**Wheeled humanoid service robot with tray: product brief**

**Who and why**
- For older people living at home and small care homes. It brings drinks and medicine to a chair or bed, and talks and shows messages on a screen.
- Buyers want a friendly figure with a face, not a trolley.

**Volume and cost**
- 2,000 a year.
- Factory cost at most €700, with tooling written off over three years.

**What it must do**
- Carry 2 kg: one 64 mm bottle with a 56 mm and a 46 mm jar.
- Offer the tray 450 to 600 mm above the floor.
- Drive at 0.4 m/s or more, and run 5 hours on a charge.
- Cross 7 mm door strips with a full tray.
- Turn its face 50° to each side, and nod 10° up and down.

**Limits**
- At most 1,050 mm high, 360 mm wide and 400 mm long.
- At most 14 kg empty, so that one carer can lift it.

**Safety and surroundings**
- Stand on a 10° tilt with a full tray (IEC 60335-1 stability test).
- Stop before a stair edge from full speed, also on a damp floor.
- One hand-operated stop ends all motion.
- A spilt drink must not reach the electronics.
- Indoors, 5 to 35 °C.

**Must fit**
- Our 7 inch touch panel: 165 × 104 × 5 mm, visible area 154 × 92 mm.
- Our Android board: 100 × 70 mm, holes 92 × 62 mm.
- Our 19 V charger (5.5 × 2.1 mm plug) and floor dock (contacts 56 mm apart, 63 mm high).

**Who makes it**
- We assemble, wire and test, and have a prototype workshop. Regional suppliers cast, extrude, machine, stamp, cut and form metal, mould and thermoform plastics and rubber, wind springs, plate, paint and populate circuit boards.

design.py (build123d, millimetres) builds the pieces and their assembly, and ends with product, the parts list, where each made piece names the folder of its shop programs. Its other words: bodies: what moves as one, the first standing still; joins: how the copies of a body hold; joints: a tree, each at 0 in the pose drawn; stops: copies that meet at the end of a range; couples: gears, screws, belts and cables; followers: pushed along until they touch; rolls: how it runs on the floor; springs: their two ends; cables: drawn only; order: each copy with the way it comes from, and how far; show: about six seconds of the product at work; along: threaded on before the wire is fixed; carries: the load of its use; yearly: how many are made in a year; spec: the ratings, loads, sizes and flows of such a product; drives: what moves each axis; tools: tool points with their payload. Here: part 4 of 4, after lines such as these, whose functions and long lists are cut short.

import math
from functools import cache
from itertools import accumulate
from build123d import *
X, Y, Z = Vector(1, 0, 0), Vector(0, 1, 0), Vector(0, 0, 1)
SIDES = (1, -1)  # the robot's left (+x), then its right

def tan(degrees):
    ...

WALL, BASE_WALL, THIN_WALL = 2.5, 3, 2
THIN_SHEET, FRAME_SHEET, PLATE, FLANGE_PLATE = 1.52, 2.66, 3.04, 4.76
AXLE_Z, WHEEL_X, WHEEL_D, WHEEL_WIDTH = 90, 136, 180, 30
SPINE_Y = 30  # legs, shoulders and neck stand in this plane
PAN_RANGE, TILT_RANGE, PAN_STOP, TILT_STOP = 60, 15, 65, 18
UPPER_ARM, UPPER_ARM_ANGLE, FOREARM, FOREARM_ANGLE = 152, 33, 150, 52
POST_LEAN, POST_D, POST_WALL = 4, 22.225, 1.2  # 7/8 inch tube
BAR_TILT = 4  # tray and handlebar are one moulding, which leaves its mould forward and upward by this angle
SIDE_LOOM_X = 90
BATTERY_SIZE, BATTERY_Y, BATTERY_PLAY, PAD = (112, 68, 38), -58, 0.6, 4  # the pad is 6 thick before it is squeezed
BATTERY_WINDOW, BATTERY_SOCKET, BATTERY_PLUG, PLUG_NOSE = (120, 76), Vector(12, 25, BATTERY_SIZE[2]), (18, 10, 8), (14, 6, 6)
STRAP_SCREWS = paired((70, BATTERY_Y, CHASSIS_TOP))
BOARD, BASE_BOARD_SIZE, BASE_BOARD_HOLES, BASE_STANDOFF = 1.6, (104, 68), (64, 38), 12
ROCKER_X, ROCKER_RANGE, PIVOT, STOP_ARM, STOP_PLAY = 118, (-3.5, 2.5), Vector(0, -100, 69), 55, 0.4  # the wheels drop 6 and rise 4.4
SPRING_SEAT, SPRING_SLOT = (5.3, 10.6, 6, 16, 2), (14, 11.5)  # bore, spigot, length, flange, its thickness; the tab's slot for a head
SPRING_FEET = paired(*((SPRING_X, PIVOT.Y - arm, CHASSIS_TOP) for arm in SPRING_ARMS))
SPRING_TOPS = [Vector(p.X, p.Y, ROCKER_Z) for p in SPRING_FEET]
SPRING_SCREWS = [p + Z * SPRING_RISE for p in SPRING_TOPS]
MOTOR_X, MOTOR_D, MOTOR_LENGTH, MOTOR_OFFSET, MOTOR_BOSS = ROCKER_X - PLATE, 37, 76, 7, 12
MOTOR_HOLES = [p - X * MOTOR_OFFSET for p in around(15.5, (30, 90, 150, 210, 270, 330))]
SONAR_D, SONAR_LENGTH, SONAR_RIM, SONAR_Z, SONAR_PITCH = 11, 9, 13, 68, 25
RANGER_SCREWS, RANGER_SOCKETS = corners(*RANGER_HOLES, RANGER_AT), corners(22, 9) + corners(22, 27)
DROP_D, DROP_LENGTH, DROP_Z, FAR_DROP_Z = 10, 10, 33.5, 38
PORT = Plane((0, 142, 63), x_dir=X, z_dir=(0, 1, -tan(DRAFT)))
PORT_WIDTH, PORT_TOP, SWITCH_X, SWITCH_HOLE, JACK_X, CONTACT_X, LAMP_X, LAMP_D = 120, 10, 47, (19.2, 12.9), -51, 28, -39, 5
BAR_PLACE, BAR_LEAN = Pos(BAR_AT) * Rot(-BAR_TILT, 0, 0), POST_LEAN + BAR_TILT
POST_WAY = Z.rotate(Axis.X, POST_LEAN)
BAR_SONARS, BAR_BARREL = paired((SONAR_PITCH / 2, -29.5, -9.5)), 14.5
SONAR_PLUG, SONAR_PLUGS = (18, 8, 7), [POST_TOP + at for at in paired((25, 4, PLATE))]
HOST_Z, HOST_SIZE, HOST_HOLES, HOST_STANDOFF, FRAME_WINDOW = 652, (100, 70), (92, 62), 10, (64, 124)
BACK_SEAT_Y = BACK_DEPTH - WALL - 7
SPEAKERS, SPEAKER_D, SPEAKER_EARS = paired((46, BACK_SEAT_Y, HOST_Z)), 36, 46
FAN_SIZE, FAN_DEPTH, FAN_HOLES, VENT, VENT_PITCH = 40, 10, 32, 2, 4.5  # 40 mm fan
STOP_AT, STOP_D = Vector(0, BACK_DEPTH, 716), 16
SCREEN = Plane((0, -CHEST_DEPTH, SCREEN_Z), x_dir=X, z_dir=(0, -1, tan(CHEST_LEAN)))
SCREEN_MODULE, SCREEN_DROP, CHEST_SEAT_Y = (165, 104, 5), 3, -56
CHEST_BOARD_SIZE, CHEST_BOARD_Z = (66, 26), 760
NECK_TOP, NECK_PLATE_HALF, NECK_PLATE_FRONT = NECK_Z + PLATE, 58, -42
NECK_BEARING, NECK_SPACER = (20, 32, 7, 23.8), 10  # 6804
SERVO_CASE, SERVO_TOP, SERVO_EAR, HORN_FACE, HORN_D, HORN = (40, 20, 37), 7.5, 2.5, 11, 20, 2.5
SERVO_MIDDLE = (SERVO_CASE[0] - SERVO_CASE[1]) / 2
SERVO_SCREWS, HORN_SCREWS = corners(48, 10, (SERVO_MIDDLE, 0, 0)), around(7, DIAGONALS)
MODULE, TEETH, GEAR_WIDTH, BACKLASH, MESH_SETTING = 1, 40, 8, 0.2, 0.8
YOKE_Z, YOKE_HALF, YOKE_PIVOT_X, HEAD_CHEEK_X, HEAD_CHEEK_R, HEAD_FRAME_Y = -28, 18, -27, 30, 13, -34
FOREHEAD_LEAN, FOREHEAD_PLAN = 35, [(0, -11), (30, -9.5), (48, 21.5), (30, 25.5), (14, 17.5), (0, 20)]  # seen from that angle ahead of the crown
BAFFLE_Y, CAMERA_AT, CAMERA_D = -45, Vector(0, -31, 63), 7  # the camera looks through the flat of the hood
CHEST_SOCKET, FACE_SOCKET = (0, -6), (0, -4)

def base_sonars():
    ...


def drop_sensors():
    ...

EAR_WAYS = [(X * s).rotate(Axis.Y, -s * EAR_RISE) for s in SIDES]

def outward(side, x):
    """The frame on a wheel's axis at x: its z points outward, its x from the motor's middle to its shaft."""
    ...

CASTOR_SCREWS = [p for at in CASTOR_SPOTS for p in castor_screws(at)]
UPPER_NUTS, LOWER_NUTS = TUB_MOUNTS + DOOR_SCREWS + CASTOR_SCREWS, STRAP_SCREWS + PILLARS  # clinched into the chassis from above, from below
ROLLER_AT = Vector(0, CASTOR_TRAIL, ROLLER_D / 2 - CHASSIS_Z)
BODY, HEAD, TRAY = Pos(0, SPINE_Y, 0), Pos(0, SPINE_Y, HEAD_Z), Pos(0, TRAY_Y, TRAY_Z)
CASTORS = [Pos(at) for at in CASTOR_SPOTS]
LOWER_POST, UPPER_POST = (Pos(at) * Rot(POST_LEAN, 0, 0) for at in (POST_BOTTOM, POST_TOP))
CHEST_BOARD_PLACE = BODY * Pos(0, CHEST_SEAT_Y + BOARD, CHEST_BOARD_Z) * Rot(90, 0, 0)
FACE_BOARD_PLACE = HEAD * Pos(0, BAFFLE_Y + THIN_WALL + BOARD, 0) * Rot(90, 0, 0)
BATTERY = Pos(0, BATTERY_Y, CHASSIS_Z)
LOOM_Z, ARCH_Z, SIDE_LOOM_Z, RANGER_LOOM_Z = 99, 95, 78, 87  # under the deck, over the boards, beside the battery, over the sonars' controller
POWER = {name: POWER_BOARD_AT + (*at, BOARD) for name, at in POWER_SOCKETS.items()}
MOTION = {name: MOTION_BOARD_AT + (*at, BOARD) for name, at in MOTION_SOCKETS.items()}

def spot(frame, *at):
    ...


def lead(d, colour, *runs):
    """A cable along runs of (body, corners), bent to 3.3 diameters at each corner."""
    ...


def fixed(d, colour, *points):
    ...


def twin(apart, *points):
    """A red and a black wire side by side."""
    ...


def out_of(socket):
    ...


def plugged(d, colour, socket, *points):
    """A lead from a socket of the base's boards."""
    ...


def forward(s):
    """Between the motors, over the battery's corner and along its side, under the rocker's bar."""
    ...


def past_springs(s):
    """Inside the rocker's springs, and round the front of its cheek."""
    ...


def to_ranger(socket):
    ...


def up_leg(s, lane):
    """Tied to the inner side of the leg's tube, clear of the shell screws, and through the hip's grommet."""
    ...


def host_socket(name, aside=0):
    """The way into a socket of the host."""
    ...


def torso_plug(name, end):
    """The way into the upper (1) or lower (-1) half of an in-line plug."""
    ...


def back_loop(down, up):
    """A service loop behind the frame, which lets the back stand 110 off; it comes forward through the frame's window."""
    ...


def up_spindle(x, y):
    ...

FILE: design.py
def harness():
    chest_way = [spot(CHEST_BOARD_PLACE, *CHEST_SOCKET), spot(BODY, 0, -38, CHEST_BOARD_Z + CHEST_SOCKET[1]), spot(BODY, -64, -38, 752),
                 spot(BODY, -64, -38, 660), spot(BODY, -36, -8, 660), spot(BODY, -36, -8, 700), *host_socket("chest")]
    plug = spot(BATTERY, BATTERY_SOCKET + (-BATTERY_PLUG[0] / 2, 0, BATTERY_PLUG[2] / 2))
    cables = [
        # Its loop between the motors lets the pack out through the door before it is unplugged
        plugged(4, "red", POWER["battery"], (11, 28, ARCH_Z), (24, 28, 62), (-22, 2, 62), (-22, 2, plug.Z), (-22, plug.Y, plug.Z), plug),
        plugged(4, "red", POWER["switch"], (SWITCH_X, 127, ARCH_Z), spot(PORT.location, SWITCH_X, -2.4, -15)),
        plugged(3, "red", POWER["jack"], (JACK_X, 131, ARCH_Z), spot(PORT.location, JACK_X, -3.2, -11)),
        plugged(1.6, "green", POWER["earth"], *forward(1)[:-1], (SIDE_LOOM_X, BATTERY_Y, 64), STRAP_SCREWS[0] + (4, 0, THIN_SHEET + 1)),  # grounds the chassis
        plugged(2, "grey", POWER["lamp"], (LAMP_X, 128, ARCH_Z), spot(PORT.location, LAMP_X, -LAMP_D / 2, -9)),
        plugged(4, "red", POWER["motion"], *out_of(MOTION["power"])[::-1]),
        plugged(2.5, "grey", POWER["status"], *out_of(MOTION["status"])[::-1]),
        plugged(2.5, "grey", MOTION["sonars"], *forward(-1), *to_ranger(Vector())),
        # The leg looms are laid with the base, and end in plugs above the hip
        plugged(3.5, "red", POWER["host"], *up_leg(1, -2), *host_socket("power")),
        plugged(2.5, "yellow", POWER["stop"], *up_leg(1, 2), *torso_plug("stop", -1)),
        plugged(3, "grey", MOTION["host"], *up_leg(-1, -3), *host_socket("serial")),
        plugged(2.5, "brown", MOTION["pan"], *up_leg(-1, 3), spot(BODY, 56, -8, 592), *torso_plug("pan", -1)),
        plugged(2.5, "brown", MOTION["tilt"], *up_leg(-1, 0), *torso_plug("tilt", -1)),
        fixed(2.5, "brown", *torso_plug("pan", 1)[::-1], spot(BODY, 66, -12, 700), spot(BODY, 66, -12, 756), spot(BODY, MODULE * TEETH + SERVO_CASE[1] / 2, -12, 756)),
        fixed(2.5, "yellow", spot(BODY, 0, 42, STOP_AT.Z - 7), spot(BODY, 0, 42, 690), *back_loop(-10, 10), spot(BODY, 10, 8, 594), spot(BODY, 59, 6, 620), spot(BODY, 59, 6, 683),
              *torso_plug("stop", 1)),
        *twin(X + Y + Z, spot(BODY, 0, BACK_SEAT_Y - 5, HOST_Z - FAN_SIZE / 2), spot(BODY, 0, BACK_SEAT_Y - 5, 624), *back_loop(-5, 5), *host_socket("fan")),
        # The chest's leads hang in loops, and are plugged while it stands 90 ahead
        fixed(0.5, "white", spot(BODY * SCREEN.location, 27, -20, -WALL - SCREEN_MODULE[2]), *(spot(BODY, 27, y, z) for y, z in ((-48, 690), (-48, 615), (-14, 615), (-14, 700))),
              *host_socket("screen")),
        fixed(2, "grey", *chest_way),
        *twin(X + Y + Z, *chest_way),
    ]
    for s, side, sonar, pair, socket in zip(SIDES, ("left", "right"), BAR_SONARS, SONAR_PLUGS, RANGER_SOCKETS[6:]):
        lane, tail = (-s * 4, 4), outward(s, MOTOR_X - MOTOR_LENGTH).from_local_coords(-X * MOTOR_OFFSET) + Y * (MOTOR_D / 2 - 2.5)
        inner, outer = (pair + (k * s * SONAR_PLUG[0] / 2, 0, SONAR_PLUG[2] / 2) for k in (-1, 1))
        for d, name, at in ((3, "motor", tail + X * s * 3), (2.5, "encoder", tail + X * s * 8)):
            cables.append(lead(d, "black", ("rocker", [at, at + Y * 14]), ("base", [(at.X, 52, ARCH_Z), *out_of(MOTION[f"{side} {name}"])[::-1]])))
        cables += [
            plugged(2, "red" if s > 0 else "black", POWER["dock"], (s * CONTACT_X, 133, ARCH_Z), spot(PORT.location, s * CONTACT_X, -2, -8.5)),
            *twin(X + Y + Z, spot(BODY, s * (SPEAKERS[0].X - 10), BACK_SEAT_Y - 8, HOST_Z), spot(BODY, s * 27, BACK_SEAT_Y - 8, HOST_Z), *back_loop(s * 28, s * 16),
                  *host_socket(f"{side} speaker")),
            fixed(1.6, "grey", spot(BAR_PLACE, sonar + Y * (SONAR_LENGTH - 1)), spot(BAR_PLACE, sonar + Y * 19), outer + (s * 7, -14, 0), outer + X * s * 7, outer),
            # It is laid in the post before the cross bolts go in
            fixed(1.6, "grey", inner, spot(UPPER_POST, *lane, PLATE + 8), spot(LOWER_POST, *lane, -12), (-46, -143, 75), (-49, -137, RANGER_LOOM_Z), *to_ranger(socket)),
        ]
    sonar_ways = ([(-46, -170, SIDE_LOOM_Z), (-52, -152, RANGER_LOOM_Z)],
                  [*past_springs(1)[:0:-1], (56, -129, 75), (-46, -129, 75), (-48, -137, RANGER_LOOM_Z)],
                  [past_springs(-1)[-1], (-80, -155, RANGER_LOOM_Z)])
    for k, (at, way) in enumerate(base_sonars()):
        back = at - way * (SONAR_LENGTH - 1)
        cables.append(fixed(2, "grey", back, back - way * 8, *sonar_ways[k // 2], *to_ranger(RANGER_SOCKETS[k])))
    for k, (at, way) in enumerate(drop_sensors(), 1):
        s, back = (-1 if at.X < -1 else 1), at - way * (DROP_LENGTH - 1)
        if at.Y > 0:
            run = [(s * 112, 127, ARCH_Z), (s * 113, 127, 60)]
        elif k == 1:
            run = [*forward(s), (54, -146, SIDE_LOOM_Z), (50, -174, 62), (24, -171, 44)]
        else:
            run = [*forward(s), *past_springs(s), (s * 116, -157, 56)]
        cables.append(plugged(2, "grey", MOTION[f"drop {k}"], *run, back - way * 8, back))
    # These leads rise through the spindle; they twist over its length, and hang in a loop behind the face
    below, above = up_spindle(0, 3)
    cables.append(lead(2.5, "brown", ("base", [*torso_plug("tilt", 1)[::-1], spot(BODY, -45, 4, 683), spot(BODY, 0, 3, 683), *below]),
                       ("neck", [*above, spot(HEAD, 0, 46, YOKE_Z + 11), spot(HEAD, 0, 46, 3), spot(HEAD, 0, SERVO_MIDDLE + SERVO_CASE[0] / 2, 3)])))
    for colour, x, y in (("red", 1.4, -1), ("black", 2.7, -2), ("blue", 4, -1)):
        below, above = up_spindle(x, y)
        cables.append(lead(1.2, colour, ("base", [*host_socket("face", x - 2.7)[::-1], *below]), ("neck", above),
                           ("head", [spot(HEAD, x, -17, YOKE_Z + 11), spot(HEAD, x - 2.7, -22, FACE_SOCKET[1]), spot(FACE_BOARD_PLACE, x - 2.7, FACE_SOCKET[1])])))
    below, above = up_spindle(-2, -2)
    cables.append(lead(2, "black", ("base", [*host_socket("camera")[::-1], *below]), ("neck", above),
                       ("head", [spot(HEAD, -6, -19, YOKE_Z + 11), spot(HEAD, 0, -17, CAMERA_AT.Z - 3), spot(HEAD, CAMERA_AT + Y * BOARD - Z * 3)])))
    return cables


# ---------------------------------------------------------------- Parts list and assembly

WHITE, BLUE, BLACK, ZINC = "#f2f0ee plastic", "#174a80 plastic", "#1d1e20 plastic", "zinc steel"
SHEET_STEEL, TUBE_STEEL, TURNING_STEEL, ALUMINIUM = "steel DC01", "mild steel S235", "free-cutting steel 11SMnPb30", "aluminium 6061-T6"
GEARMOTOR = "37 mm geared DC motor 12 V 15 W, 56:1, 53 rpm, with Hall encoder"
SERVO = "metal-gear servo 40 x 20, 6 V, 1.5 N m stall, with disc horn"
CASTOR = "swivel castor 40 mm, polyurethane, 20 kg"


def made(folder, material, finish, **more):
    return {"folder": folder, "material": material, "finish": finish, **more}


def unit(name, grams, finish="black plastic", **more):
    return {"bought": name, "grams": grams, "finish": finish, **more}


def threads(spots, run, d, pitch, male=False):
    return [{"male": male, "d": d, "pitch": pitch, "from": Vector(at), "to": Vector(at) + run} for at in spots]


def copies(name, last, first=1):
    return [f"{name}-{k}" for k in range(first, last + 1)]


def share(name, each, k):
    """The copies that belong to the kth side or set."""
    return copies(name, each * k, each * (k - 1) + 1)


def put(what, way=None, travel=40):
    step = {"put": [what] if isinstance(what, str) else what}
    return step if way is None else step | ({"path": way} if isinstance(way, list) else {"from": way, "travel": travel})


def group(name, steps, way, travel=40):
    return [{"group": name, "steps": steps}, put(f"@{name}", way, travel)]


def joined(names, to, how):
    return [[name, to, how] for name in names]


def hinge(name, on, moves, at, axis, **more):
    return {"name": name, "type": "hinge", "on": on, "moves": moves, "at": at, "axis": axis, **more}


SPRINGS = range(1, len(SPRING_FEET) + 1)
CASTOR_NAMES = ("front", "second front", "rear", "second rear")
CHASSIS_NUTS = copies("Chassis nut", len(UPPER_NUTS + LOWER_NUTS))


def seat_slide(k):
    """A spring's upper seat slides on its screw: up to the head, and down as far as the rocker's tab pushes it."""
    top, head = SPRING_TOPS[k - 1], SPRING_SCREWS[k - 1]
    sink = (PIVOT.Y - top.Y + SPRING_SEAT[3] / 2) * tan(ROCKER_RANGE[1])
    return {"name": f"seat {k}", "type": "slide", "on": "base", "moves": f"seat {k}", "at": top, "axis": Z, "range": [-sink, head.Z - top.Z]}


def bearing(name, k):
    return [f"{name} bearing outer-{k}", f"{name} bearing inner-{k}"]


def castor(k):
    return [f"Castor {part}-{k}" for part in ("plate", "fork", "roller")]


def castor_joints(name, place):
    return [hinge(f"{name} swivel", "base", f"{name} fork", spot(place, 0, 0, -4), Z),
            hinge(f"{name} roller", f"{name} fork", f"{name} roller", spot(place, ROLLER_AT), X)]


def wheel_body(k):
    return [*(f"{name}-{k}" for name in ("Axle", "Axle circlip", "Wheel spacer", "Gearmotor shaft", "Hub", "Tyre", "Hub washer", "Hub cap")),
            *share("Hub screw", 4, k), *share("Hub cap screw", 2, k), *share("Wheel bearing inner", 2, k)]


def axle_steps(k, side, out):
    return [
        put(share("Block nut", 2, k), -out), put(f"Pivot bush-{k}", -out),
        *group(f"{side} axle", [put(f"Bearing block-{k}"), put(bearing("Wheel", 2 * k), -out), put(f"Wheel spacer-{k}", -out), put(bearing("Wheel", 2 * k - 1), -out),
                                put(f"Axle-{k}", out), put(f"Axle circlip-{k}", -out), put(f"Motor pilot-{k}", -out)], out),
        put(share("Block screw", 2, k), out),
    ]


def drive_steps(k, side, out):
    return [put(share("Pivot sleeve", 2, k), out), put(share("Pivot screw", 2, k), out),
            put([f"Gearmotor-{k}", f"Gearmotor shaft-{k}"], [-out * 24, Z * 60, -Y * 50]), put(share("Motor screw", 4, k), out)]


def wheel_steps(k, side, out):
    tyre = put(f"Tyre-{k}") | {"in_place": "poured"}  # injected round the hub
    return [*group(f"{side} wheel", [put(f"Hub-{k}"), tyre], out, 50), put(f"Hub washer-{k}", out), put(share("Hub screw", 4, k), out),
            put(f"Hub cap-{k}", out), put(share("Hub cap screw", 2, k), out)]


def leg_steps(k, side, out):
    return group(f"{side} leg support", [put(f"Leg tube-{k}"), put(f"Leg flange-{2 * k - 1}", -Z), put(f"Leg flange-{2 * k}", Z)], Z, 60)


def bracket_steps(k, side, out):
    return [put(f"Shoulder bracket-{k}", out), put(share("Shoulder screw", 2, k), out, 70)]


def arm_steps(k, side, out):
    arm_back, cap_back = (Y.rotate(Axis.X, -angle) for angle in (FOREARM_ANGLE, UPPER_ARM_ANGLE))
    return [put(f"Arm front-{k}", [-arm_back * 14, out * 90]), put(f"Arm back-{k}", [arm_back * 14, out * 90]),
            put(share("Bracket screw", 2, k) + share("Arm screw", 3, k), arm_back), put(f"Bar end-{k}", out),
            put(f"{side} shoulder cap front-1", [-cap_back * 36, out * 90]), put(f"{side} shoulder cap back-1", [cap_back * 36, out * 90]),
            put(share("Shoulder cap screw", 2, k), cap_back, 50)]


def head_steps():
    return [
        put("Neck housing-1"), put(bearing("Neck", 2), -Z), put("Neck spacer-1", -Z), put(bearing("Neck", 1), -Z), put("Spindle-1", Z, 60),
        put("Neck yoke-1", Z), put("Grommet-3", Z, 50), put(copies("Yoke screw", 4), Z, 50), put("Tilt bush-1", -X), put(["Servo-2", "Servo horn-2"], Z), put(share("Servo screw", 4, 2), X),
        put("Tilt pin-1", -X), put("Head frame-1", -Y), put(copies("Horn screw", 4), X), put("Pin screw-1", -X),
        *group("face", [put("Face shell-1"), put("Forehead window-1", Z.rotate(Axis.X, FOREHEAD_LEAN)), put(["Left eye lens-1", "Right eye lens-1", "Mouth lens-1"], Y, 90), put("Light baffle-1", Y, 90),
                        put("Face board-1", Y, 60), put(copies("Baffle screw", 3), Y, 70), put("Camera-1", Y, 60), put(copies("Camera screw", 2), Y, 50)], -Y, 60),
        put(share("Head screw", 4, 1), Y, 80), put("Head back-1", Y, 80), put(share("Head screw", 4, 2), Y, 100),
        *(put(name, way) for name, way in zip(copies("Ear", 2), EAR_WAYS)),
    ]


def each_side(steps):
    return steps(1, "Left", X) + steps(2, "Right", -X)


BOLT_WAY, BAR_BACKWARD = Y.rotate(Axis.X, POST_LEAN), Y.rotate(Axis.X, -BAR_TILT)

product = {
    "name": "Wheeled companion robot with handlebar tray",
    "yearly": 2000,
    "pieces": {
        "Deck": made("deck", "ABS", BLACK),
        "Tub": made("tub", "ABS", BLACK),
        "Post foot": made("post_foot", "ABS", BLACK),
        "Hub": made("hub", "PA6-GF30", "#3a3c40 plastic"),
        "Tyre": made("tyre", "TPU", "black rubber"),
        "Hub cap": made("hub_cap", "ABS", BLACK),
        "Sill runner": made("sill_runner", "acetal (POM)", BLACK),
        "Spring seat": made("spring_seat", "acetal (POM)", "white plastic"),
        "Rocker spring": made("rocker_spring", "spring steel", "blackened steel"),
        "Battery door": made("battery_door", "ABS", BLACK),
        "Leg front": made("leg_front", "ABS", BLUE),
        "Leg back": made("leg_back", "ABS", BLUE),
        "Torso front": made("torso_front", "ABS", WHITE),
        "Torso back": made("torso_back", "ABS", WHITE),
        "Screen clamp": made("screen_clamp", "ABS", BLACK),
        "Sensor cap": made("sensor_cap", "HDPE", "#8d908d plastic"),

        "Left shoulder cap front": made("left_cap_front", "ABS", WHITE),
        "Left shoulder cap back": made("left_cap_back", "ABS", WHITE),
        "Right shoulder cap front": made("right_cap_front", "ABS", WHITE),
        "Right shoulder cap back": made("right_cap_back", "ABS", WHITE),
        "Arm front": made("arm_front", "ABS", BLUE),
        "Arm back": made("arm_back", "ABS", BLUE),
        "Handlebar back": made("bar_back", "ABS", WHITE),
        "Bar end": made("bar_end", "ABS", WHITE),
        "Tray": made("tray", "ABS", WHITE),
        "Face shell": made("face_shell", "ABS", WHITE),
        "Head back": made("head_back", "ABS", WHITE),
        "Forehead window": made("forehead", "PC", "#101114 plastic"),  # smoked: the camera sees through it
        "Left eye lens": made("left_eye", "PC", "#1f5cff plastic"),  # the three lenses are opal, and coloured as lit
        "Right eye lens": made("right_eye", "PC", "#1f5cff plastic"),
        "Mouth lens": made("mouth", "PC", "#ff1f7a plastic"),
        "Ear": made("ear", "PC", "#1f4fb0 plastic"),
        "Light baffle": made("baffle", "ABS", BLACK),
        "Spindle gear": made("spindle_gear", "acetal (POM)", "white plastic"),
        "Servo gear": made("servo_gear", "PA6", "black plastic"),
        "Chassis": made("chassis", SHEET_STEEL, ZINC),
        "Drive rocker": made("drive_rocker", SHEET_STEEL, ZINC),
        "Battery strap": made("battery_strap", SHEET_STEEL, ZINC),
        "Hub washer": made("hub_washer", SHEET_STEEL, ZINC),
        "Post bridge": made("post_bridge", TUBE_STEEL, ZINC),
        "Tray arm": made("tray_arm", SHEET_STEEL, ZINC),
        "Leg flange": made("leg_flange", TUBE_STEEL, ZINC),
        "Torso frame": made("torso_frame", SHEET_STEEL, ZINC),
        "Shoulder bracket": made("shoulder_bracket", SHEET_STEEL, ZINC),
        "Neck plate": made("neck_plate", SHEET_STEEL, ZINC),
        "Neck yoke": made("neck_yoke", SHEET_STEEL, ZINC),
        "Head frame": made("head_frame", SHEET_STEEL, ZINC),
        "Leg tube": made("leg_tube", TUBE_STEEL, ZINC),
        "Post": made("post", "stainless steel 304", "stainless steel"),
        "Lower socket": made("lower_socket", TUBE_STEEL, ZINC),
        "Upper socket": made("upper_socket", TUBE_STEEL, ZINC),
        "Bearing block": made("bearing_block", ALUMINIUM, "aluminium"),
        "Motor pilot": made("motor_pilot", ALUMINIUM, "aluminium"),
        "Wheel spacer": made("wheel_spacer", ALUMINIUM, "aluminium"),
        "Axle": made("axle", TURNING_STEEL, "blackened steel"),
        "Pivot sleeve": made("pivot_sleeve", TURNING_STEEL, "blackened steel"),
        "Bridge pillar": made("bridge_pillar", TURNING_STEEL, "blackened steel"),
        "Bolt sleeve": made("bolt_sleeve", TURNING_STEEL, "blackened steel"),
        "Neck housing": made("neck_housing", ALUMINIUM, "aluminium"),
        "Neck spacer": made("neck_spacer", ALUMINIUM, "aluminium"),
        "Spindle": made("spindle", ALUMINIUM, "aluminium"),
        "Tilt pin": made("tilt_pin", TURNING_STEEL, "blackened steel"),
        "Power board": made("power_board", "FR4", "green"),
        "Motion board": made("motion_board", "FR4", "green"),
        "Chest board": made("chest_board", "FR4", "green"),
        "Face board": made("face_board", "FR4", "green"),
        "Gearmotor": unit(GEARMOTOR, 260, "steel", threads=threads(MOTOR_HOLES, -Z * 6, 3, 0.5)),
        "Gearmotor shaft": unit(GEARMOTOR, 4, "steel"),
        "Servo": unit(SERVO, 56),
        "Servo horn": unit(SERVO, 5, "aluminium", threads=threads([p + Z * HORN_FACE for p in HORN_SCREWS], -Z * HORN, 3, 0.5)),
        "Castor plate": unit(CASTOR, 35, ZINC),
        "Castor fork": unit(CASTOR, 40, ZINC),
        "Castor roller": unit(CASTOR, 22, "grey plastic"),
        "Battery": unit("lithium-ion battery pack 11.1 V 10 Ah with protection board, thermistor and keyed socket", 620, "blue plastic"),
        "Battery plug": unit("keyed three-pole angle plug, 15 A", 3, "yellow plastic"),
        "Battery pad": unit("self-adhesive foam tape 30 x 6", 2, "black foam", material="foam"),
        "Screen": unit("7 inch LCD touch screen 5 V 2.5 W", 170, "#1668dc plastic"),
        "Host computer": unit("Android single-board computer 5 V 6 W with Wi-Fi, amplifier and heat sink", 85, "green plastic"),
        "Speaker": unit("loudspeaker 36 mm 4 ohm 3 W", 30),
        "Fan": unit("fan 40 x 10, 5 V 0.5 W", 14),
        "Camera": unit("USB camera module 5 V 0.6 W", 4),
        "Sonar": unit("ultrasonic transducer 40 kHz with screened lead and plug", 3),
        "Sonar controller": unit("ultrasonic ranging module for four pairs of transducers, 5 V 0.3 W, I2C", 12, "green plastic"),
        "Sonar plug": unit("two-pole in-line plug and socket, latching", 1),
        "Torso plug": unit("three-pole in-line plug and socket, latching, coded, 3 A", 2),
        "Charge lamp": unit("two-colour LED panel lamp 5 mm, common anode, with lead and plug", 1, "#e08a1e plastic"),
        "Microphone gasket": unit("self-adhesive foam ring 6 x 3 x 1.5", 0.01, "black foam", material="foam"),
        "Drop sensor": unit("infrared drop sensor 5 V, ranging to 200 mm", 3),
        "Stop button": unit("emergency stop switch 16 mm, latching, normally closed, 3 A", 22, "red plastic", threads=threads([(0, 0, 0)], -Z * 12, STOP_D, 1, True)),
        "Stop button nut": unit("panel nut M16x1", 3, ZINC, threads=threads([(0, 0, 0)], Z * 3, STOP_D, 1)),
        "Dock contact": unit("charging contact stud M4, nickel-plated brass, 3 A", 5, "chrome", threads=threads([(0, 0, 0)], -Z * 10, 4, 0.7, True)),
        "Tilt bush": unit("flanged plain bush 6 x 8 x 5, acetal", 0.3, "white plastic", material="acetal (POM)"),
        "Pivot bush": unit("flanged plain bush 12 x 14 x 4, acetal", 0.5, "white plastic", material="acetal (POM)"),
        "Hip grommet": unit("rubber cable grommet for a 22 mm hole, groove 2.7", 0.6, "black rubber", material="rubber"),
        "Grommet": unit("rubber cable grommet for a 14 mm hole, groove 3", 0.4, "black rubber", material="rubber"),
        "Axle circlip": unit("circlip DIN 471 12 x 1", 0.5, "blackened steel", material="spring steel"),
        "Circlip": unit("circlip DIN 471 20 x 1.2", 1.3, "blackened steel", material="spring steel"),
        **{name: {"bought": standard} for standard, names in {
            "SWITCH rocker": ["Main switch"],
            "JACK 5.5x2.1": ["Charging jack"],
            "BEARING 6901": ["Wheel bearing outer", "Wheel bearing inner"],
            "BEARING 6804": ["Neck bearing outer", "Neck bearing inner"],
            "CLINCH M3": ["Block nut"],
            "CLINCH M4": ["Chassis nut", "Frame nut", "Shoulder nut", "Neck plate nut"],
            "CLINCH M5": ["Pivot nut", "Spring nut"],
            "STANDOFF M3x12": ["Base standoff"],
            "STANDOFF M3x10": ["Host standoff"],
            "ISO4762 M3x8": ["Yoke screw", "Housing screw"],
            "ISO4762 M3x10": ["Block screw", "Motor screw"],
            "ISO4762 M4x8": ["Neck plate screw"],
            "ISO4762 M4x35": ["Bridge screw"],
            "ISO4762 M5x8": ["Leg bolt"],
            "ISO4762 M5x12": ["Pivot screw"],
            "ISO4762 M5x35": ["Post bolt"],
            "ISO4762 M5x55": ["Spring screw"],
            "ISO7045 M3x4": ["Horn screw"],
            "ISO7045 M3x5": ["Gear screw"],
            "ISO7045 M3x6": ["Board screw", "Host screw", "Servo screw"],
            "ISO7045 M3x8": ["Pin screw"],
            "ISO7045 M4x8": ["Strap screw", "Door screw", "Castor screw", "Tub screw", "Back screw", "Shoulder screw"],
            "ISO7045 M4x10": ["Hub screw"],
            "ISO4035 M5": ["Spring lock nut"],
            "ISO4035 M8x1": ["Jack nut"],
            "ISO4032 M4": ["Contact nut"],
            "ISO7040 M5": ["Post nut"],
            "TAPPING 2.2x6.5": ["Camera screw"],
            "TAPPING 2.9x8": ["Speaker screw"],
            "TAPPING 2.9x9.5": ["Hub cap screw", "Runner screw", "Chest screw", "Foot screw", "Handlebar screw", "Arm screw", "Shoulder cap screw", "Head screw"],
            "TAPPING 2.9x16": ["Fan screw", "Baffle screw", "Bracket screw"],
            "TAPPING 3.5x13": ["Deck screw"],
            "TAPPING 3.5x32": ["Leg screw"],
            "TAPPING 4.2x13": ["Torso screw"],
        }.items() for name in names},
        "Drink bottle": unit("drink bottle 450 ml", 480, "white plastic", prop=True),
        "Drink cap": unit("drink bottle 450 ml", 6, "#1f8a4c plastic", prop=True),
        "Large jar": unit("medicine jar 150 ml", 110, "white plastic", prop=True),
        "Large jar cap": unit("medicine jar 150 ml", 7, "white plastic", prop=True),
        "Small jar": unit("medicine jar 75 ml", 55, "#d2c377 plastic", prop=True),
        "Small jar cap": unit("medicine jar 75 ml", 4, "white plastic", prop=True),
    },
    "bodies": {
        "base": ["Chassis-1"],
        "rocker": ["Drive rocker-1", *(copy for name in ("Pivot bush", "Bearing block", "Motor pilot", "Gearmotor") for copy in copies(name, 2)),
                   *(copy for name in ("Block nut", "Block screw", "Wheel bearing outer") for copy in copies(name, 4)), *copies("Motor screw", 8)],
        **{f"seat {k}": [f"Spring seat-{k}"] for k in SPRINGS},
        "left wheel": wheel_body(1),
        "right wheel": wheel_body(2),
        **{f"{name} {part}": [f"Castor {part}-{k}"] for k, name in enumerate(CASTOR_NAMES, 1) for part in ("fork", "roller")},
        "pan pinion": ["Servo horn-1", "Servo gear-1", *copies("Gear screw", 4)],
        "neck": ["Spindle-1", "Spindle gear-1", "Neck spacer-1", "Circlip-1", "Neck yoke-1", "Grommet-3", "Tilt bush-1", "Servo-2",
                 *copies("Neck bearing inner", 2), *copies("Yoke screw", 4), *share("Servo screw", 4, 2)],
        "head": ["Head frame-1", "Servo horn-2", "Tilt pin-1", "Pin screw-1", "Face shell-1", "Head back-1", "Forehead window-1", "Left eye lens-1", "Right eye lens-1",
                 "Mouth lens-1", "Light baffle-1", "Face board-1", "Camera-1", *copies("Ear", 2), *copies("Horn screw", 4), *copies("Baffle screw", 3),
                 *copies("Camera screw", 2), *copies("Head screw", 8)],
    },
    "joins": [
        *joined(CHASSIS_NUTS + copies("Pivot nut", 4) + copies("Spring nut", 4) + copies("Base standoff", 12), "Chassis-1", "press"),  # nuts and standoffs are clinched
        *joined(copies("Block nut", 4) + copies("Pivot bush", 2), "Drive rocker-1", "press"),
        *joined(copies("Frame nut", 4) + copies("Shoulder nut", 4) + copies("Host standoff", 4), "Torso frame-1", "press"),
        *joined(copies("Neck plate nut", 3), "Neck plate-1", "press"),
        *[join for k in (1, 2) for join in (
            *joined(share("Wheel bearing outer", 2, k), f"Bearing block-{k}", "press"),  # a push fit in H7
            *joined(share("Wheel bearing inner", 2, k), f"Axle-{k}", "press"),
            *joined(share("Leg flange", 2, k), f"Leg tube-{k}", "weld"),  # MIG fillets
            [f"Tyre-{k}", f"Hub-{k}", "overmould"],
            [f"Axle circlip-{k}", f"Axle-{k}", "snap"], [f"Hip grommet-{k}", "Torso frame-1", "snap"],
            [f"Sonar plug-{k}", "Tray arm-1", "glue"], [f"Microphone gasket-{k}", "Torso front-1", "glue"],  # adhesive tape
            [f"Ear-{k}", "Head back-1", "glue"])],
        ["Lower socket-1", "Post bridge-1", "weld"], ["Upper socket-1", "Tray arm-1", "weld"],  # MIG fillets
        *joined(copies("Neck bearing outer", 2), "Neck housing-1", "press"),  # outer rings are a push fit in H7, shut in by lip and sheet
        *joined(copies("Neck bearing inner", 2), "Spindle-1", "press"),  # pressed before the head is built, on a ring under the lower inner ring
        ["Grommet-1", "Post bridge-1", "snap"], ["Grommet-2", "Tray arm-1", "snap"], ["Grommet-3", "Neck yoke-1", "snap"],
        ["Tilt bush-1", "Neck yoke-1", "press"], ["Circlip-1", "Spindle-1", "snap"],
        *joined([*copies("Sonar", 6), *copies("Drop sensor", 5), "Charge lamp-1"], "Tub-1", "glue"),  # hot melt
        *joined(copies("Torso plug", 3), "Torso frame-1", "glue"),  # adhesive tape
        *joined(copies("Sonar", 8, 7) + copies("Bar end", 2), "Tray-1", "glue"),
        ["Main switch-1", "Tub-1", "snap"],
        *joined(["Left eye lens-1", "Right eye lens-1", "Mouth lens-1", "Forehead window-1"], "Face shell-1", "glue"),
        ["Battery pad-1", "Battery strap-1", "glue"], ["Battery plug-1", "Battery-1", "press"],
        *joined(["Drink bottle-1", "Large jar-1", "Small jar-1"], "Tray-1", "rests"),
    ],
    "joints": [
        hinge("rocker", "base", "rocker", PIVOT, X, range=ROCKER_RANGE, holds_by="load", lifted=True),  # the floor sets it, against its springs
        *(seat_slide(k) for k in SPRINGS),
        hinge("left wheel", "rocker", "left wheel", (WHEEL_X, 0, AXLE_Z), X),
        hinge("right wheel", "rocker", "right wheel", (-WHEEL_X, 0, AXLE_Z), X),
        *(joint for name, place in zip(CASTOR_NAMES, CASTORS) for joint in castor_joints(name, place)),
        hinge("head pan", "base", "neck", (0, SPINE_Y, NECK_TOP + NECK_BEARING[2]), Z, range=[-PAN_RANGE, PAN_RANGE]),
        hinge("pan servo", "base", "pan pinion", spot(BODY, MODULE * TEETH, 0, NECK_TOP - SERVO_TOP), Z),
        hinge("head tilt", "neck", "head", HEAD.position, X, range=[-TILT_RANGE, TILT_RANGE]),
    ],
    "stops": [{"joint": "rocker", "at": end, "between": ["Drive rocker-1", "Pivot sleeve-2"]} for end in ROCKER_RANGE],
    "followers": [{"joint": f"seat {k}", "between": [f"Spring seat-{k}", "Drive rocker-1"], "toward": 1} for k in SPRINGS],
    "springs": [{"copy": f"Rocker spring-{k}", "from": ["base", foot + Z * SPRING_SEAT[4]], "to": [f"seat {k}", top - Z * SPRING_SEAT[4]]}
                for k, foot, top in zip(SPRINGS, SPRING_FEET, SPRING_TOPS)],
    "couples": [{"follows": "pan servo", "drive": "head pan", "ratio": -1, "between": ["Servo gear-1", "Spindle gear-1"]}],
    "drives": [  # starts and stops are held to 2 m/s2: laden, it stands within 100 of a drop sensor's signal, 130 on a damp floor; sills are taken square, at 0.1 m/s
        {"joint": "left wheel", "by": ["Gearmotor-1", "Gearmotor shaft-1"], "rated": 1.2, "peak": 3, "speed": 318},
        {"joint": "right wheel", "by": ["Gearmotor-2", "Gearmotor shaft-2"], "rated": 1.2, "peak": 3, "speed": 318},
        {"joint": "head pan", "by": ["Servo-1", "Servo horn-1"], "rated": 0.5, "peak": 1.4, "speed": 60},
        {"joint": "head tilt", "by": ["Servo-2", "Servo horn-2"], "rated": 0.6, "peak": 1.5, "speed": 45},
    ],
    "rolls": {"along": -Y, "wheels": [["left wheel", "Tyre-1"], ["right wheel", "Tyre-2"], *([f"{name} roller", f"Castor roller-{k}"] for k, name in enumerate(CASTOR_NAMES, 1))]},
    "tools": [{"on": "Tray-1", "at": TRAY.position, "payload_kg": 2}],
    "carries": [{"on": ["Tray-1"], "newtons": 20}],
    # Rails
    #   battery, 11.1 V 10 A: pack > power board's 10 A fuse > main switch
    #   charge, 19 V 1.5 A: jack or dock contacts, each through its own fuse and diode > the power board's charger, which gives the pack
    #     2 A up to 12.6 V, ends after 6.6 hours, and waits while the pack's thermistor is outside 0 to 40 C
    #   drives, 11.1 V 6.4 A peak: main switch > relay > motion board. The relay's coil runs through a 0.5 A fuse, the stop button and a
    #     transistor; the controller turns that off when it sees the rail fall, until the host starts it anew, and so does a lead in the jack
    #   servos, 6 V 3 A: converter behind the same relay, so that the stop button cuts all four drives
    #   control, 11.1 V 0.2 A: the coil's fuse > the motion board's own 5 V converter, for its controller, the encoders and the sensors
    #   logic, 5 V 5 A, of which 3.6 A are used at most: converter behind the main switch > up the left leg to the host computer, on two contacts a pole
    # Drivers and inputs, each lead in a socket of its own
    #   each gearmotor (3.2 A peak) and its encoder: an H-bridge and two inputs of the motion board, by two black leads
    #   pan and tilt servo: pulse outputs of the motion board, by brown leads up the right leg to in-line plugs; the tilt lead runs on through the spindle
    #   six base sonars and two tray sonars, these down the post: the sonar controller, which is on the motion board's I2C bus
    #   five drop sensors: the motion board, by grey leads; jack, dock, the charger's two flags and the relay's transistor: the same, by the grey status lead
    #   the pack's voltage: the motion board reads it on the control rail, ahead of the relay; charge lamp: the charger's flags, by a grey lead
    #   stop button: the relay's coil, by the yellow pair in the left leg and an in-line plug; host to motion board: the grey serial lead in the right leg
    #   screen (flat cable), chest board, speakers and fan: sockets of the host; face board and camera: the same, through the spindle
    "cables": harness(),
    "order": [
        put("Chassis-1"), put(CHASSIS_NUTS[:len(UPPER_NUTS)], Z), put(CHASSIS_NUTS[len(UPPER_NUTS):] + copies("Spring nut", 4) + copies("Base standoff", 12), -Z),
        put(share("Pivot nut", 2, 1), -X), put(share("Pivot nut", 2, 2), X),
        put(copies("Bridge pillar", 4), Z),
        *group("post base", [put("Post bridge-1"), put("Lower socket-1", Z), put("Grommet-1", -Z)], Z), put(copies("Bridge screw", 4), Z, 60),  # every machine screw has thread locker
        *each_side(leg_steps), put(copies("Leg bolt", 8), -Z),
        put(["Power board-1", "Motion board-1", "Sonar controller-1"], Z), put(copies("Board screw", 12), Z),
        *group("strap", [put("Battery strap-1"), put("Battery pad-1", -Z, 50)], Z, 60), put(copies("Strap screw", 2), Z, 60),
        put(copies("Spring seat", 8, 5), Z), put(copies("Rocker spring", 4), Z), put(copies("Spring seat", 4), Z), put(copies("Spring screw", 4), Z, 60),
        put(copies("Spring lock nut", 4), -Z),  # each screw is run down until its tip stands 4 out of the clinch nut, and held there by its key
        *group("rocker", [put("Drive rocker-1"), *each_side(axle_steps)], [Z * 110, -Y * 220]),
        *each_side(drive_steps),
        *group("tub", [put("Tub-1"), *(put(name, way, 20) for name, (_, way) in zip(copies("Sonar", 6) + copies("Drop sensor", 5), base_sonars() + drop_sensors())),
                       put(["Main switch-1", "Charging jack-1", *copies("Dock contact", 2)], PORT.z_dir),
                       put(["Jack nut-1", *copies("Contact nut", 2)], -PORT.z_dir, 15), put("Charge lamp-1", PORT.z_dir),
                       put(copies("Sill runner", 4), -Z), put(copies("Runner screw", 8), -Z)], -Z, 100),
        put(copies("Tub screw", 6), -Z), *(put(castor(k), -Z) for k in range(1, len(CASTORS) + 1)), put(copies("Castor screw", len(CASTOR_SCREWS)), -Z, 60),
        # Every lead of the base is plugged in now, from above. For service the deck slides 200 up the post once the leg shells are off
        put("Deck-1", Z, 480), put(copies("Deck screw", 6), -Z, 80),
        put("Post-1", POST_WAY, 60), put("Post bolt-1", X), put("Post nut-1", -X, 20), put("Post foot-1", POST_WAY, 420), put(copies("Foot screw", 2), -Z, 110),
        put(copies("Leg front", 2), -Y, 50), put(copies("Leg back", 2), Y, 50), put(copies("Leg screw", 6), Y, 80),  # for service, a front is drawn forward and tipped out sideways
        *group("frame", [put("Torso frame-1"), put(copies("Frame nut", 4), -Y), put(share("Shoulder nut", 2, 1), -X), put(share("Shoulder nut", 2, 2), X),
                         put(copies("Hip grommet", 2), Z), put(copies("Host standoff", 4), Y), put("Host computer-1", -Y), put(copies("Host screw", 4), -Y),
                         put(copies("Torso plug", 3), -Y), *each_side(bracket_steps)], Z),
        put(copies("Leg bolt", 16, 9), Z),
        *group("neck", [
            put("Neck plate-1"), put(copies("Neck plate nut", 3), Z), put(["Servo-1", "Servo horn-1"], Z), put(share("Servo screw", 4, 1), Z),
            *group("head", head_steps(), Z, 110),
            put("Spindle gear-1", -Z), put("Circlip-1", -Z), put("Servo gear-1", -Z), put(copies("Gear screw", 4), -Z),
            put(copies("Housing screw", 4), -Z)], Z, 60),  # tightened with a 0.2 shim between the teeth
        put(copies("Neck plate screw", 3), -Z),
        *group("back", [put("Torso back-1"), put([*copies("Speaker", 2), "Fan-1"], -Y, 100), put(copies("Speaker screw", 4) + copies("Fan screw", 4), -Y, 100),
                        put("Stop button-1", Y), put("Stop button nut-1", -Y)], Y, 110),
        put(copies("Back screw", 4), Y, 60),
        # The leads of legs, neck, head and back are plugged in now, through the open chest
        *group("chest", [put("Torso front-1"), put("Screen-1", Y, 100), put(["Sensor cap-1", *copies("Microphone gasket", 2)], Y), put(copies("Screen clamp", 2), Y, 100), put("Chest board-1", Y, 60),
                         put(copies("Chest screw", 6), Y, 70)], [-Y * 40, Vector(0, -50, 25), Z * 400]),
        put(copies("Torso screw", 6), Y, 110),
        *group("post head", [put("Tray arm-1"), put("Upper socket-1", -Z), put(["Grommet-2", *copies("Sonar plug", 2)], Z)], POST_WAY, 50),
        put("Handlebar back-1", [Vector(0, 22, -38), X * 260]), put("Bolt sleeve-1", [BOLT_WAY * 5, BAR_BACKWARD * 60, -Z * 80]), put("Post bolt-2", BOLT_WAY, 60), put("Post nut-2", -BOLT_WAY),
        *group("tray", [put("Tray-1"), put(copies("Sonar", 8, 7), -BAR_BACKWARD)], -BAR_BACKWARD, 140), put(copies("Handlebar screw", 4), [BAR_BACKWARD * 85, -Z * 80]),
        *each_side(arm_steps),
        # Battery and wheels go on last, and come off with all else left whole
        *group("battery", [put("Battery door-1"), put("Battery-1", Z), put("Battery plug-1", Z)], -Z, 110), put(copies("Door screw", 4), -Z, 60),
        *each_side(wheel_steps),
        put(["Drink bottle-1", "Drink cap-1"], Z), put(["Large jar-1", "Large jar cap-1"], Z - Y / 2), put(["Small jar-1", "Small jar cap-1"], Z - Y / 2),
    ],
    "show": [
        {"light": True, "seconds": 0.4},
        {"move": {"head pan": 50}, "seconds": 0.9},
        {"move": {"roll": 600, "head pan": -50}, "seconds": 2.4},
        {"move": {"head pan": 0, "head tilt": -TILT_RANGE}, "seconds": 1},
        {"move": {"head tilt": TILT_RANGE}, "seconds": 0.8},
        {"move": {"head tilt": 0}, "seconds": 0.5},
    ],
    "spec": {"grams": 12000, "size": [320, None, 930], "volts": 11.1, "watts": 18, "run_hours": 5},
}
